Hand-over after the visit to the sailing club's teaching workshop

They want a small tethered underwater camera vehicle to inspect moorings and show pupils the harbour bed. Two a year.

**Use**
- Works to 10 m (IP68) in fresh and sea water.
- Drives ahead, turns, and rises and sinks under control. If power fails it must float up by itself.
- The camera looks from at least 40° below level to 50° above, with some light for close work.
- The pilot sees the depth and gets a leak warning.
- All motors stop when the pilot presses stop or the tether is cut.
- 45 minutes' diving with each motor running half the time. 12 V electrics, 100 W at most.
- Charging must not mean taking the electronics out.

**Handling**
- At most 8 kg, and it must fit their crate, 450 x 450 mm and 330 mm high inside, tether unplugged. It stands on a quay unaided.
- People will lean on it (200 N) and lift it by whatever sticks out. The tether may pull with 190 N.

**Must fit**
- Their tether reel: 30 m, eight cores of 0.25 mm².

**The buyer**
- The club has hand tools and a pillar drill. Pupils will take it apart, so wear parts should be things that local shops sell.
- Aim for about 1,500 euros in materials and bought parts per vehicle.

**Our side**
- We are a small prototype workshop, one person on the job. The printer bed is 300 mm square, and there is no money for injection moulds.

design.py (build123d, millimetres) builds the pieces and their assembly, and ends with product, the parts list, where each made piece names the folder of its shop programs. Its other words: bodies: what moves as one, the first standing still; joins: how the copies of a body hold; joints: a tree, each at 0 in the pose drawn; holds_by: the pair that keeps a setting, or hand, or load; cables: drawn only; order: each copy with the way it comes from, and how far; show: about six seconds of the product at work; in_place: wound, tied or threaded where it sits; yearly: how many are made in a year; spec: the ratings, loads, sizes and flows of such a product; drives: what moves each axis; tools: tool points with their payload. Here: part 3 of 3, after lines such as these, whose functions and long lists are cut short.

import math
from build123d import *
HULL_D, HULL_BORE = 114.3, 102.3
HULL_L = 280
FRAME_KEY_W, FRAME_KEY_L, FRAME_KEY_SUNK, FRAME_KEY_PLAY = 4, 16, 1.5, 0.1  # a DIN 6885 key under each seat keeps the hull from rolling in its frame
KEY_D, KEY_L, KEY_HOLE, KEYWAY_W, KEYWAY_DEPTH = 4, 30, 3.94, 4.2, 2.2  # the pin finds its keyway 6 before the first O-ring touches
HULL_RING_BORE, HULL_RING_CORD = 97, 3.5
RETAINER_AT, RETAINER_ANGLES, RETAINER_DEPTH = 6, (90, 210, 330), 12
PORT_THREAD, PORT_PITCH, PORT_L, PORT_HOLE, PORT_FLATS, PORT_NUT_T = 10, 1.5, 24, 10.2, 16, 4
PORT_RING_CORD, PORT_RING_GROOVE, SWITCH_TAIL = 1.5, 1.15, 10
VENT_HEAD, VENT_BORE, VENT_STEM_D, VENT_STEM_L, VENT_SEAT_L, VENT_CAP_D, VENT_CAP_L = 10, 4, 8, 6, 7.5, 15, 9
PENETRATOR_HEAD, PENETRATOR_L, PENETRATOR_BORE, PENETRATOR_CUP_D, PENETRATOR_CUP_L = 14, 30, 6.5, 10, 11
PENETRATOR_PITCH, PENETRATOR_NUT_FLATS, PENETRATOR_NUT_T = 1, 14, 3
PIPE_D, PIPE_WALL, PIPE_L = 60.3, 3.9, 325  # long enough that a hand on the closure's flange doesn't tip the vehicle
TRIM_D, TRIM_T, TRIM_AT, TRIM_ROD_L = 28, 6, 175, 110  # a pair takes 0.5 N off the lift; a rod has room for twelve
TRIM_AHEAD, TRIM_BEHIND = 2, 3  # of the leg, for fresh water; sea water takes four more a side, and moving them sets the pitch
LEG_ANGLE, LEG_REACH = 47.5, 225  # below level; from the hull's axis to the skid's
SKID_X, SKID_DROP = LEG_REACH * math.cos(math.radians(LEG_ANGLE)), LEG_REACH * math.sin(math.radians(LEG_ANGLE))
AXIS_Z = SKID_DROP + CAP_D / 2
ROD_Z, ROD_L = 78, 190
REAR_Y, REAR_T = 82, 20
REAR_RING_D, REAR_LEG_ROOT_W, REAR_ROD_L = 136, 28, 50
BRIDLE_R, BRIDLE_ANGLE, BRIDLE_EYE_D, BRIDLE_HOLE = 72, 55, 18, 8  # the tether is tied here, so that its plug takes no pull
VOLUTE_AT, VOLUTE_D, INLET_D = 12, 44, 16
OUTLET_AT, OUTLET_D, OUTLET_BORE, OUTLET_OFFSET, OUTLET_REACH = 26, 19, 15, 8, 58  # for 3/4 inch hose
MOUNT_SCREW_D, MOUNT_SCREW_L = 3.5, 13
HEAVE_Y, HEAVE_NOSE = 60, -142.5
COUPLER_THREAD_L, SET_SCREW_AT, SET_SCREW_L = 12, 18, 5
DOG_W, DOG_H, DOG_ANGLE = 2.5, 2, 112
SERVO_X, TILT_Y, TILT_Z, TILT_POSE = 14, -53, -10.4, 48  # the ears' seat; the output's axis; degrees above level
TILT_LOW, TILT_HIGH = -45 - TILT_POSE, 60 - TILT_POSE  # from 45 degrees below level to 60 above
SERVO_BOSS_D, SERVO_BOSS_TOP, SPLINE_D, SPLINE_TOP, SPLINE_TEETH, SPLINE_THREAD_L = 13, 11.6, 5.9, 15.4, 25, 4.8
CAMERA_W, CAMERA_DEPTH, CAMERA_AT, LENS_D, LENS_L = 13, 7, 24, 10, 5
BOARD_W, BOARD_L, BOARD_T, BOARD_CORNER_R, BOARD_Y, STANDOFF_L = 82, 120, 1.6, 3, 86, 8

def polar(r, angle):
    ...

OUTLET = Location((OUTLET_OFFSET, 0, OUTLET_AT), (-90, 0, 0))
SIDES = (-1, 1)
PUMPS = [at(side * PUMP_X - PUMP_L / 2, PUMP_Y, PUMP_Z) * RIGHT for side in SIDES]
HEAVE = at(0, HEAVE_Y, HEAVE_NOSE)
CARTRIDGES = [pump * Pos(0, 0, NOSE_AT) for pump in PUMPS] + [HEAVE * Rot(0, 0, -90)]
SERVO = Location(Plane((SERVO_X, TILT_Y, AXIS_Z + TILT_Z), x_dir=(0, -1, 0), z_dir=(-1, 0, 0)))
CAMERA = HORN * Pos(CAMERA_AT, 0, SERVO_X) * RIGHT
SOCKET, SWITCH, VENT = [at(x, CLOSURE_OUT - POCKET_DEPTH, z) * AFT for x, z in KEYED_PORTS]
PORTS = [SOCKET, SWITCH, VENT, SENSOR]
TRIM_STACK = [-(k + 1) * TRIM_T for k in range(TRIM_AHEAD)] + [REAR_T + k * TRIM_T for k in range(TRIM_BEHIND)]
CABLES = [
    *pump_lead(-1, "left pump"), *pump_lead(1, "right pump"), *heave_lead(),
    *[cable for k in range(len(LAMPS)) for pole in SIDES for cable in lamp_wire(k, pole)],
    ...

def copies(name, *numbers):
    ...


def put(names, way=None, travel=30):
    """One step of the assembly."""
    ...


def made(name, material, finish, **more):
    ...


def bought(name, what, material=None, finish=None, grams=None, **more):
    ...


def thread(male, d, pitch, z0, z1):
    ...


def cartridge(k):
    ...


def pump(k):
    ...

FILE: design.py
def frame_steps(k, name):
    return {"group": name, "steps": [put(f"Front frame {name}-1"), put(copies("Arm insert", 2 * k - 1, 2 * k) + copies("Cheek insert", 2 * k - 1, 2 * k), TO_AFT),
                                     put(f"Pump cradle-{k}", TO_AFT), put(copies("Cradle screw", 2 * k - 1, 2 * k), TO_AFT),
                                     put(pump(k), TO_AFT, 100), put(copies("Strainer screw", 2 * k - 1, 2 * k), TO_LEFT, 15)]}


def trim_steps(k):
    """The rod comes from behind, through the leg and the weights ahead of it, into its front nut."""
    weights = copies("Trim weight", *range((k - 1) * len(TRIM_STACK) + 1, k * len(TRIM_STACK) + 1))
    return [*[put(weight, ABOVE) for weight in weights[:TRIM_AHEAD]], put(f"Trim nut-{2 * k - 1}", TO_FRONT, 10), put(f"Trim rod-{k}", TO_AFT, 60),
            *[put(weight, TO_AFT, TRIM_ROD_L) for weight in weights[TRIM_AHEAD:]], put(f"Trim nut-{2 * k}", TO_AFT, TRIM_ROD_L)]


def penetrator_steps(k, potting):
    return {"group": f"penetrator {k}", "steps": [put(f"Penetrator-{k}"), {"put": [potting], "in_place": "poured"}, put(f"Port O-ring-{k + len(PORTS)}", TO_FRONT, 40)]}


def skid_steps(k):
    return {"group": f"skid {k}", "steps": [put(f"Skid pipe-{k}"), put(f"Ballast chock-{2 * k - 1}", TO_FRONT, 60), put(f"Ballast bar-{k}", TO_AFT, PIPE_L + 10),
                                            put(f"Ballast chock-{2 * k}", TO_AFT, 100), put(f"Skid cap-{2 * k - 1}", TO_FRONT, 50), put(f"Skid cap-{2 * k}", TO_AFT, 50)]}


TO_FRONT, TO_AFT, TO_LEFT, TO_RIGHT, ABOVE, BELOW = (0, -1, 0), (0, 1, 0), (-1, 0, 0), (1, 0, 0), (0, 0, 1), (0, 0, -1)
PUMP = "submersible bilge pump 12 V 2.5 A, 600 GPH, with brushed cartridge motor"
SERVO_UNIT = "standard-size hobby servo with single-arm horn, 5 V 1 A, 0.33 N m"
LOCK_WASHER = "spring lock washer M4, DIN 127 B, 4.1 x 7.6 x 0.9"
SWITCH_UNIT = "sealed rotary main switch M10, on-off with detent, IP68, 5 A 12 V"
VALVE = "pressure relief valve M10, opens at 0.2 bar, with a screw-out vent plug"
POTTINGS = copies("Motor lead potting", 1, 2, 3) + copies("Lamp lead potting", 1, 2)
POWER_CONNECTOR = "pluggable terminal block MSTB HC 2-way 5.08 mm, coded, 16 A, header and plug"
STAINLESS = {"material": "stainless steel 316", "finish": "stainless steel"}
TIE = {"material": "pa66", "finish": "natural white nylon", "flexible": True}
SIGNAL_CONNECTORS = ["Connector 8-way-1", *copies("Connector 4-way", 1, 2), *copies("Connector 3-way", 1, 2), "Connector 2-way-1",
                     "Sensor connector 4-way-1", "Sensor connector 3-way-1", "Sensor connector 2-way-1"]
PORT_THREADS = [thread(True, PORT_THREAD, PORT_PITCH, -PORT_L, 0)]

product = {
    "name": "Home-made underwater ROV",
    "yearly": 2,
    "pieces": {
        **made("Hull tube", "PVC", "grey plastic"),
        **made("Dome", "acrylic", "clear"),
        **made("Dome ring", "PVC", "grey plastic"),
        **made("Rear closure", "PVC", "dark grey plastic"),
        **made("Front frame left", "PETG", "black plastic"),
        **made("Front frame right", "PETG", "black plastic"),
        **made("Rear frame half", "PETG", "black plastic"),
        **made("Pump cradle", "PETG", "black plastic"),
        **made("Motor jaw", "PETG", "black plastic"),
        **made("Coupler", "aluminium 6061-T6", "#2f74c8 anodised aluminium"),
        **made("Skid pipe", "PVC", "white plastic"),
        **made("Ballast bar", "mild steel S235", "zinc steel"),
        **made("Ballast chock", "PETG", "black plastic"),
        **made("Trim weight", "stainless steel 316", "stainless steel"),
        **made("Tray", "acrylic", "clear"),
        **made("Servo frame", "acrylic", "clear"),
        **made("Tray bracket", "PETG", "black plastic"),
        **made("Battery cradle", "PETG", "black plastic"),
        **made("Camera arm", "PETG", "white plastic"),
        **made("Controller board", "FR4", "green plastic"),  # solder mask
        **bought("Pump strainer", PUMP, "ABS", "#c8242c plastic", 22),
        **bought("Pump housing", PUMP, "ABS", "white plastic", 42),
        **bought("Pump cap", PUMP, "ABS", "#c8242c plastic", 30),
        **bought("Pump lid", PUMP, "ABS", "white plastic", 11),
        **bought("Impeller", PUMP, "acetal (POM)", "light blue plastic", 4),
        **bought("Cartridge case", PUMP, "ABS", "white plastic", 38),  # the third is taken from a pump whose other parts are left over
        **bought("Cartridge O-ring", PUMP, "rubber NBR", "black rubber", 1.4),  # on the heave motor it stays in its groove, and has nothing to seal
        **bought("Shaft seal", PUMP, "rubber NBR", "black rubber", 0.3),
        **bought("Motor stator", PUMP, "steel and ferrite", "zinc steel", 56),
        **bought("Motor bush", PUMP, "sintered bronze", "bronze", 1.1),
        **bought("Motor rotor", PUMP, "stainless steel 316", "stainless steel", 38),
        **bought("Propeller", "model boat propeller 56 mm, 3 blades, 4 mm bore, dog drive", "PA6-GF30", "black plastic", 4),
        **bought("Skid cap", "PVC slip cap 2 inch schedule 40", "PVC", "white plastic", 58),
        **bought("LED strip", "LED strip light 12 V 0.7 W, warm white, IP68, 50 mm length with sealed-on leads", "epoxy", "#fff0d2 plastic", 2),
        **bought("Skid tie", "cable tie 7.6 x 300, nylon, 500 N", grams=3.4, **TIE),
        **bought("Pump tie left", "cable tie 3.6 x 200, nylon, 180 N, two end to end", grams=1.4, **TIE),
        **bought("Pump tie right", "cable tie 3.6 x 200, nylon, 180 N, two end to end", grams=1.4, **TIE),
        **bought("Hull tie", "releasable cable tie 4.8 x 450, nylon, 220 N", grams=2.6, **TIE),
        **bought("Waist tie", "cable tie 3.6 x 200, nylon, 180 N", grams=0.9, **TIE),
        **bought("Servo case", SERVO_UNIT, "pa6, glass-filled", "black plastic", 38.8),
        **bought("Servo output", SERVO_UNIT, "brass", "brass", 1.2, threads=[thread(False, 3, 0.5, SPLINE_TOP - SPLINE_THREAD_L, SPLINE_TOP)]),
        **bought("Servo horn", SERVO_UNIT, "pom", "white plastic", 1),
        **bought("Camera", "miniature colour video camera 13 x 13, 5 V 0.4 W", "ABS", "dark grey plastic", 4),
        **bought("Battery", "lithium polymer battery pack 3S 11.1 V 5000 mAh, with balancing protection board and thermistors (two, 10k B3380)", "lithium polymer", "light grey plastic", 360),
        **bought("Battery pad", "self-adhesive foam tape 15 x 3", "foam", "black rubber", 0.2, flexible=True),
        **bought("Tether socket", "underwater bulkhead connector M10x1.5, 8 contacts, keyed, potted with its leads, for 30 bar mated or open, 30 V, 2 A", grams=30, threads=PORT_THREADS, **STAINLESS),
        # 1 N m: 500 N puts 7 MPa on the PVC under each head
        **bought("Port nut", f"hex lock nut M10x1.5, {PORT_FLATS} across flats, {PORT_NUT_T} high", grams=4.6, threads=[thread(False, PORT_THREAD, PORT_PITCH, 0, PORT_NUT_T)], **STAINLESS),
        **bought("Main switch body", SWITCH_UNIT, "stainless steel 316", "stainless steel", 20, threads=PORT_THREADS),
        **bought("Main switch knob", SWITCH_UNIT, "acetal (POM)", "red plastic", 4),
        **bought("Depth sensor", "depth sensor 30 bar, I2C, 5 V, in an M10 bulkhead bolt", "stainless steel 316", "stainless steel", 20, threads=PORT_THREADS),
        **bought("Relief valve", VALVE, "stainless steel 316", "stainless steel", 23, threads=[*PORT_THREADS, thread(False, VENT_STEM_D, 1, VENT_HEAD - VENT_SEAT_L, VENT_HEAD)]),
        **bought("Vent plug", VALVE, "aluminium 6061-T6", "black anodised aluminium", 5, threads=[thread(True, VENT_STEM_D, 1, VENT_HEAD - VENT_STEM_L, VENT_HEAD)]),
        **bought("Penetrator", "hollow bulkhead bolt M10x1 x 30 for a potted cable, with O-ring groove", "aluminium 6061-T6", "black anodised aluminium", 9,
                 threads=[thread(True, PORT_THREAD, PENETRATOR_PITCH, -PENETRATOR_L, 0)]),
        **bought("Penetrator nut", "thin panel nut M10x1, hexagon 14, 3 thick, brass", "brass", "nickel", 2.5, threads=[thread(False, PORT_THREAD, PENETRATOR_PITCH, 0, PENETRATOR_NUT_T)]),
        **bought("Leak probe", "leak sensor probe with sponge tip, 5 V", "FR4", "blue plastic", 1),
        **bought("Power socket", POWER_CONNECTOR, "PA6", "green plastic", 1),
        **bought("Power plug", POWER_CONNECTOR, "PA6", "green plastic", 3.5),
        # A header and its plug are two parts, and only the header is soldered
        **{name: entry for ways in (2, 3, 4, 8) for name, entry in bought(f"Connector {ways}-way", f"JST XH connector {ways}-way, keyed, 3 A, header and plug", "PA6", "white plastic", 0.2 * ways).items()},
        **{name: entry for ways in (2, 3, 4) for name, entry in bought(f"Sensor connector {ways}-way", f"JST PH connector {ways}-way, keyed, 2 A, header and plug", "PA6", "white plastic", 0.1 * ways).items()},
        **bought("Dome bead", "marine sealant, clear polyurethane, for plastic glazing", "polyurethane resin", "clear", 1.3),
        **bought("Motor lead potting", "marine potting compound, flexible polyurethane", "polyurethane resin", "black plastic", 2),
        **bought("Lamp lead potting", "marine potting compound, flexible polyurethane", "polyurethane resin", "black plastic", 2),
        **bought("Hull O-ring", f"ORING {HULL_RING_BORE}x{HULL_RING_CORD}", "rubber NBR"),
        **bought("Port O-ring", f"ORING {PORT_THREAD}x{PORT_RING_CORD}", "rubber NBR"),
        **bought("Clamp rod", f"ROD M6x{ROD_L}", **STAINLESS),
        **bought("Rod nut", "ISO4032 M6", **STAINLESS),  # drawn up to 0.3 N m on thread-locker: 250 N grips the hull, and puts 7 MPa on the lug
        **bought("Trim rod", f"ROD M6x{TRIM_ROD_L}", **STAINLESS),
        **bought("Trim nut", "ISO7040 M6", **STAINLESS),
        **bought("Key pin", f"ISO2338 {KEY_D}x{KEY_L}", **STAINLESS),
        **bought("Strainer screw", f"TAPPING {MOUNT_SCREW_D}x{MOUNT_SCREW_L}", **STAINLESS),
        **bought("Frame key", f"parallel key DIN6885 A {FRAME_KEY_W} x {FRAME_KEY_W} x {FRAME_KEY_L}, stainless A4", grams=1.9, **STAINLESS),
        **bought("Rear clamp rod", f"ROD M6x{REAR_ROD_L}", **STAINLESS),
        **bought("Rear clamp washer", "large washer ISO7093 M6, 18 x 1.6", grams=2.8, **STAINLESS),
        **bought("Rear clamp nut", "ISO7040 M6", **STAINLESS),  # 0.3 N m over the insert's drag: 250 N, which bends the ring at the lug with 8 MPa
        **bought("Closure screw", "ISO7380 M4x14", **STAINLESS),
        **bought("Cradle screw", "ISO4762 M3x10", **STAINLESS),
        **bought("Jaw screw", "ISO4762 M4x12", **STAINLESS),
        **bought("Pinch bolt", "ISO4762 M4x25", **STAINLESS),
        **bought("Pinch nut", "ISO10511 M4", **STAINLESS),
        **bought("Set screw", f"ISO4026 M3x{SET_SCREW_L}", **STAINLESS),
        **bought("Propeller screw", "ISO7380 M4x25", **STAINLESS),
        **bought("Lock washer", LOCK_WASHER, grams=0.2, **STAINLESS),
        **bought("Jaw washer", LOCK_WASHER, grams=0.2, **STAINLESS),
        **bought("Bracket screw", "ISO4762 M4x16", **STAINLESS),
        **bought("Tray screw", "ISO7380 M3x10", **STAINLESS),
        **bought("Servo screw", "ISO7380 M3x14", **STAINLESS),
        **bought("Servo washer", "ISO7089 M3", **STAINLESS),
        **bought("Servo nut", "ISO10511 M3", **STAINLESS),
        **bought("Horn screw", "ISO7380 M3x10", **STAINLESS),
        **bought("Board screw", "ISO7380 M3x5", **STAINLESS),
        **bought("Standoff screw", "ISO7380 M3x8", **STAINLESS),
        **bought("Board standoff", "brass hexagon standoff M3 x 8, tapped through", "brass", "brass", 1.4, threads=[thread(False, 3, 0.5, 0, STANDOFF_L)]),
        **bought("Arm insert", "INSERT M3x5"),
        **bought("Tray insert", "INSERT M3x5"),
        **bought("Cheek insert", "INSERT M4x6"),
    },
    "bodies": {
        "frame": [],
        "left impeller": ["Motor rotor-1", "Impeller-1"],
        "right impeller": ["Motor rotor-2", "Impeller-2"],
        "propeller": ["Motor rotor-3", "Coupler-1", "Set screw-1", "Propeller-1", "Lock washer-1", "Propeller screw-1"],
        "camera": ["Servo output-1", "Servo horn-1", "Camera arm-1", "Horn screw-1", "Camera-1"],
        "switch knob": ["Main switch knob-1"],
    },
    # Glue is epoxy, but solvent cement on the skid caps and the dome ring, and acrylic cement on the servo frame. The bolted frames and jaws clamp the hull and the heave motor.
    "joins": [
        ["Dome ring-1", "Hull tube-1", "glue"],
        ["Dome-1", "Dome ring-1", "glue"],
        *[["Dome bead-1", held, "glue"] for held in ("Dome-1", "Dome ring-1")],  # the sealant is its own adhesive
        *[[key, "Hull tube-1", "glue"] for key in copies("Frame key", 1, 2)],
        ["Key pin-1", "Rear closure-1", "press"],
        # A thread-locker that is safe on plastics, and that a key or spanner undoes
        ["Set screw-1", "Coupler-1", "glue"],
        *[[f"Rod nut-{k}", f"Clamp rod-{(k + 1) // 2}", "glue"] for k in range(1, 5)],
        *[[f"Port nut-{k}", fitting, "glue"] for k, fitting in enumerate(("Tether socket-1", "Main switch body-1", "Relief valve-1"), 1)],
        *[[pad, "Tray-1", "glue"] for pad in copies("Battery pad", 1, 2)],  # their own adhesive
        *[[f"{name}-{k}", f"Front frame {'left' if k < 3 else 'right'}-1", how] for name, how in (("LED strip", "glue"), ("Arm insert", "press"), ("Cheek insert", "press")) for k in range(1, 5)],
        *[[f"Tray insert-{k}", held, "press"] for k, held in enumerate(["Battery cradle-1"] * 2 + ["Battery cradle-2"] * 2 + ["Tray bracket-1"] * 4, 1)],
        *[[f"{name}-{k}", f"Skid pipe-{(k + 1) // 2}", how] for name, how in (("Skid cap", "glue"), ("Ballast chock", "glue"), ("Skid tie", "tie")) for k in range(1, 5)],
        *[[f"Skid tie-{k}", leg, "tie"] for k, leg in enumerate(("Front frame left-1", "Rear frame half-1", "Front frame right-1", "Rear frame half-2"), 1)],
        *[[f"Pump tie {name}-1", held, "tie"] for k, name in ((1, "left"), (2, "right")) for held in (f"Pump housing-{k}", f"Front frame {name}-1")],
        ["Waist tie-1", "Pump housing-2", "tie"],
        *[[tie, "Hull tube-1", "tie"] for tie in copies("Hull tie", 1, 2)],
        *[[potting, f"Penetrator-{k}", "glue"] for k, potting in enumerate(POTTINGS, 1)],
        ["Servo frame-1", "Tray-1", "glue"],
        ["Camera-1", "Camera arm-1", "glue"],
        ["Leak probe-1", "Battery cradle-2", "glue"],
        *[[socket, "Controller board-1", "solder"] for socket in copies("Power socket", 1, 2, 3, 4) + SIGNAL_CONNECTORS],
    ],
    "joints": [
        {"name": "left pump", "type": "hinge", "on": "frame", "moves": "left impeller", "at": list(CARTRIDGES[0].position), "axis": [1, 0, 0]},
        {"name": "right pump", "type": "hinge", "on": "frame", "moves": "right impeller", "at": list(CARTRIDGES[1].position), "axis": [1, 0, 0]},
        {"name": "heave", "type": "hinge", "on": "frame", "moves": "propeller", "at": list(HEAVE.position), "axis": [0, 0, 1]},
        {"name": "camera tilt", "type": "hinge", "on": "frame", "moves": "camera", "at": list(SERVO.position), "axis": [-1, 0, 0], "range": [TILT_LOW, TILT_HIGH]},
        {"name": "main switch", "type": "hinge", "on": "frame", "moves": "switch knob", "at": list(SWITCH.position), "axis": [0, 1, 0], "range": [-90, 0],
         "holds_by": ["Main switch body-1", "Main switch knob-1"]},
    ],
    "drives": [
        {"joint": "left pump", "by": ["Motor stator-1", "Motor rotor-1"], "rated": 0.03, "peak": 0.08, "speed": 30000},
        {"joint": "right pump", "by": ["Motor stator-2", "Motor rotor-2"], "rated": 0.03, "peak": 0.08, "speed": 30000},
        {"joint": "heave", "by": ["Motor stator-3", "Motor rotor-3"], "rated": 0.03, "peak": 0.03, "speed": 8800},  # its driver allows 2.5 A: 3 N of thrust against 1 N of lift
        {"joint": "camera tilt", "by": ["Servo case-1", "Servo output-1"], "rated": 0.11, "peak": 0.33, "speed": 260},
    ],
    "tools": [{"on": "Camera-1", "at": list((CAMERA * Pos(0, 0, CAMERA_DEPTH + LENS_L)).position), "payload_kg": 0}],
    "cables": CABLES,
    "order": [
        put("Hull tube-1"), put("Dome ring-1", TO_FRONT), put("Dome-1", TO_FRONT), {"put": ["Dome bead-1"], "in_place": "poured"},
        put(copies("Frame key", 1, 2), BELOW, 10),
        put("Rear frame half-1", TO_LEFT, 80), put("Rear frame half-2", TO_RIGHT, 80),
        put(copies("Rear clamp rod", 1, 2), TO_RIGHT, 130),
        put(copies("Rear clamp washer", 3, 4), TO_RIGHT, 12), put(copies("Rear clamp nut", 3, 4), TO_RIGHT, 12),
        put(copies("Rear clamp washer", 1, 2), TO_LEFT, 12), put(copies("Rear clamp nut", 1, 2), TO_LEFT, 12),
        frame_steps(1, "left"), put("@left", TO_LEFT, 80), frame_steps(2, "right"), put("@right", TO_RIGHT, 80),
        put("Clamp rod-1", TO_RIGHT, 130), put("Rod nut-1", TO_LEFT, 100), put("Rod nut-2", TO_RIGHT, 100),
        put(copies("Rod nut", 3, 4), BELOW), put("Clamp rod-2", TO_RIGHT, 200),
        # The motor's lead doesn't pass the jaws' bore, so they close round it from the sides. The pinch bolt is drawn up once their feet are screwed on
        {"group": "thruster", "steps": [put(cartridge(3)), put("Coupler-1", BELOW), put("Set screw-1", (*polar(1, DOG_ANGLE), 0)),
                                        put("Propeller-1", BELOW), put("Lock washer-1", BELOW), put("Propeller screw-1", BELOW),
                                        put("Motor jaw-1", TO_LEFT), put("Motor jaw-2", TO_RIGHT), put("Pinch bolt-1", TO_RIGHT, 40), put("Pinch nut-1", TO_LEFT)]},
        put("@thruster", BELOW, 40), put(copies("Jaw washer", 1, 2, 3, 4), TO_AFT), put(copies("Jaw screw", 1, 2, 3, 4), TO_AFT),
        *[step for k, side in enumerate(SIDES, 1) for step in (skid_steps(k), put(f"@skid {k}", (side * SKID_X / LEG_REACH, 0, -SKID_DROP / LEG_REACH)))],
        {"put": copies("Skid tie", 1, 2, 3, 4), "in_place": "tied"},
        {"put": ["Waist tie-1"], "in_place": "tied"}, {"put": ["Pump tie left-1", "Pump tie right-1"], "in_place": "tied"},
        put(copies("LED strip", 1, 2, 3, 4), TO_FRONT),
        {"group": "bracket", "steps": [put("Tray bracket-1"), put(copies("Tray insert", 5, 6, 7, 8), ABOVE)]},
        {"group": "front cradle", "steps": [put("Battery cradle-1"), put(copies("Tray insert", 1, 2), ABOVE)]},
        {"group": "rear cradle", "steps": [put("Battery cradle-2"), put(copies("Tray insert", 3, 4), ABOVE), put("Leak probe-1", BELOW)]},
        {"group": "controller", "steps": [put("Controller board-1"), *[put([f"Power socket-{k}", f"Power plug-{k}"], ABOVE) for k in range(1, 5)], put(SIGNAL_CONNECTORS, ABOVE)]},
        {"group": "camera head", "steps": [
            put("Servo frame-1"), put(["Servo case-1", "Servo output-1", "Servo horn-1"], TO_LEFT, 40),
            put(copies("Servo washer", 1, 2, 3, 4), TO_LEFT), put(copies("Servo screw", 1, 2, 3, 4), TO_LEFT), put(copies("Servo nut", 1, 2, 3, 4), TO_RIGHT),
            put("Camera arm-1", TO_LEFT), put("Horn screw-1", TO_LEFT), put("Camera-1", (0, -polar(1, TILT_POSE)[0], polar(1, TILT_POSE)[1]))]},
        {"group": "tray", "steps": [
            put("Tray-1"), put("@camera head", BELOW, 50),
            put(copies("Standoff screw", 1, 2, 3, 4), BELOW), put(copies("Board standoff", 1, 2, 3, 4), ABOVE), put(copies("Battery pad", 1, 2), BELOW),
            put("Battery-1", BELOW), put("@front cradle", BELOW, 50), put("@rear cradle", BELOW, 50), put(copies("Tray screw", 1, 2, 3, 4), ABOVE),
            put("@controller", ABOVE), put(copies("Board screw", 1, 2, 3, 4), ABOVE)]},
        *[penetrator_steps(k, potting) for k, potting in enumerate(POTTINGS, 1)],
        {"group": "core", "steps": [
            put("Rear closure-1"), put("Key pin-1", TO_AFT, 35), put(copies("Port O-ring", 1, 2, 3, 4), TO_AFT), put("Depth sensor-1", TO_AFT),
            put("Tether socket-1", TO_AFT, 35), put(["Main switch body-1", "Main switch knob-1"], TO_AFT, 45), put("Relief valve-1", TO_AFT, 35), put(copies("Port nut", 1, 2, 3), TO_FRONT),
            *[put(f"@penetrator {k}", TO_AFT, 40) for k in range(1, 6)], put(copies("Penetrator nut", 1, 2, 3, 4, 5), TO_FRONT),
            put("Hull O-ring-1", TO_FRONT), put("Hull O-ring-2", TO_FRONT),
            put("@bracket", TO_FRONT, 40), put(copies("Bracket screw", 1, 2), TO_FRONT, 40), put("@tray", TO_FRONT, 40), put(copies("Tray screw", 5, 6, 7, 8), ABOVE)]},
        put("@core", TO_AFT, HULL_L + 50),
        *[put(f"Closure screw-{k}", (polar(1, a)[0], 0, polar(1, a)[1])) for k, a in enumerate(RETAINER_ANGLES, 1)],
        put("Vent plug-1", TO_AFT),
        {"put": copies("Hull tie", 1, 2), "in_place": "tied"},  # after the leads' spare length is wound round the hull
        *trim_steps(1), *trim_steps(2),
    ],
    "show": [
        {"light": True, "move": {"camera tilt": -TILT_POSE}, "seconds": 1},
        {"move": {"heave": 1440, "camera tilt": TILT_LOW}, "seconds": 1.5, "steady": True},
        {"move": {"left pump": 1440, "right pump": 1440, "heave": 2160, "camera tilt": -TILT_POSE}, "seconds": 1.5, "steady": True},
        {"move": {"left pump": 2160, "camera tilt": TILT_HIGH}, "seconds": 1, "steady": True},
        {"move": {"heave": 1080, "camera tilt": 0}, "seconds": 1, "steady": True},
    ],
    "spec": {"grams": 7010, "size": [387, None, 287], "volts": 12, "watts": 100, "ip": 68,
             "loads": [{"on": "Hull tube-1", "newtons": 200, "way": list(BELOW), "at": [0, HEAVE_Y, AXIS_Z + HULL_D / 2]},
                       {"on": "Rear frame half-2", "newtons": 95, "way": list(TO_AFT), "at": [polar(BRIDLE_R, BRIDLE_ANGLE)[0], REAR_Y + REAR_T, AXIS_Z + polar(BRIDLE_R, BRIDLE_ANGLE)[1]]}],
             "flows": [{"of": "water", "bar": 0.3, "in": list((pump * Pos(INLET_D / 3, 0, VOLUTE_AT + 1)).position), "out": list((pump * OUTLET * Pos(0, 0, OUTLET_REACH - 2)).position)} for pump in PUMPS]},
}
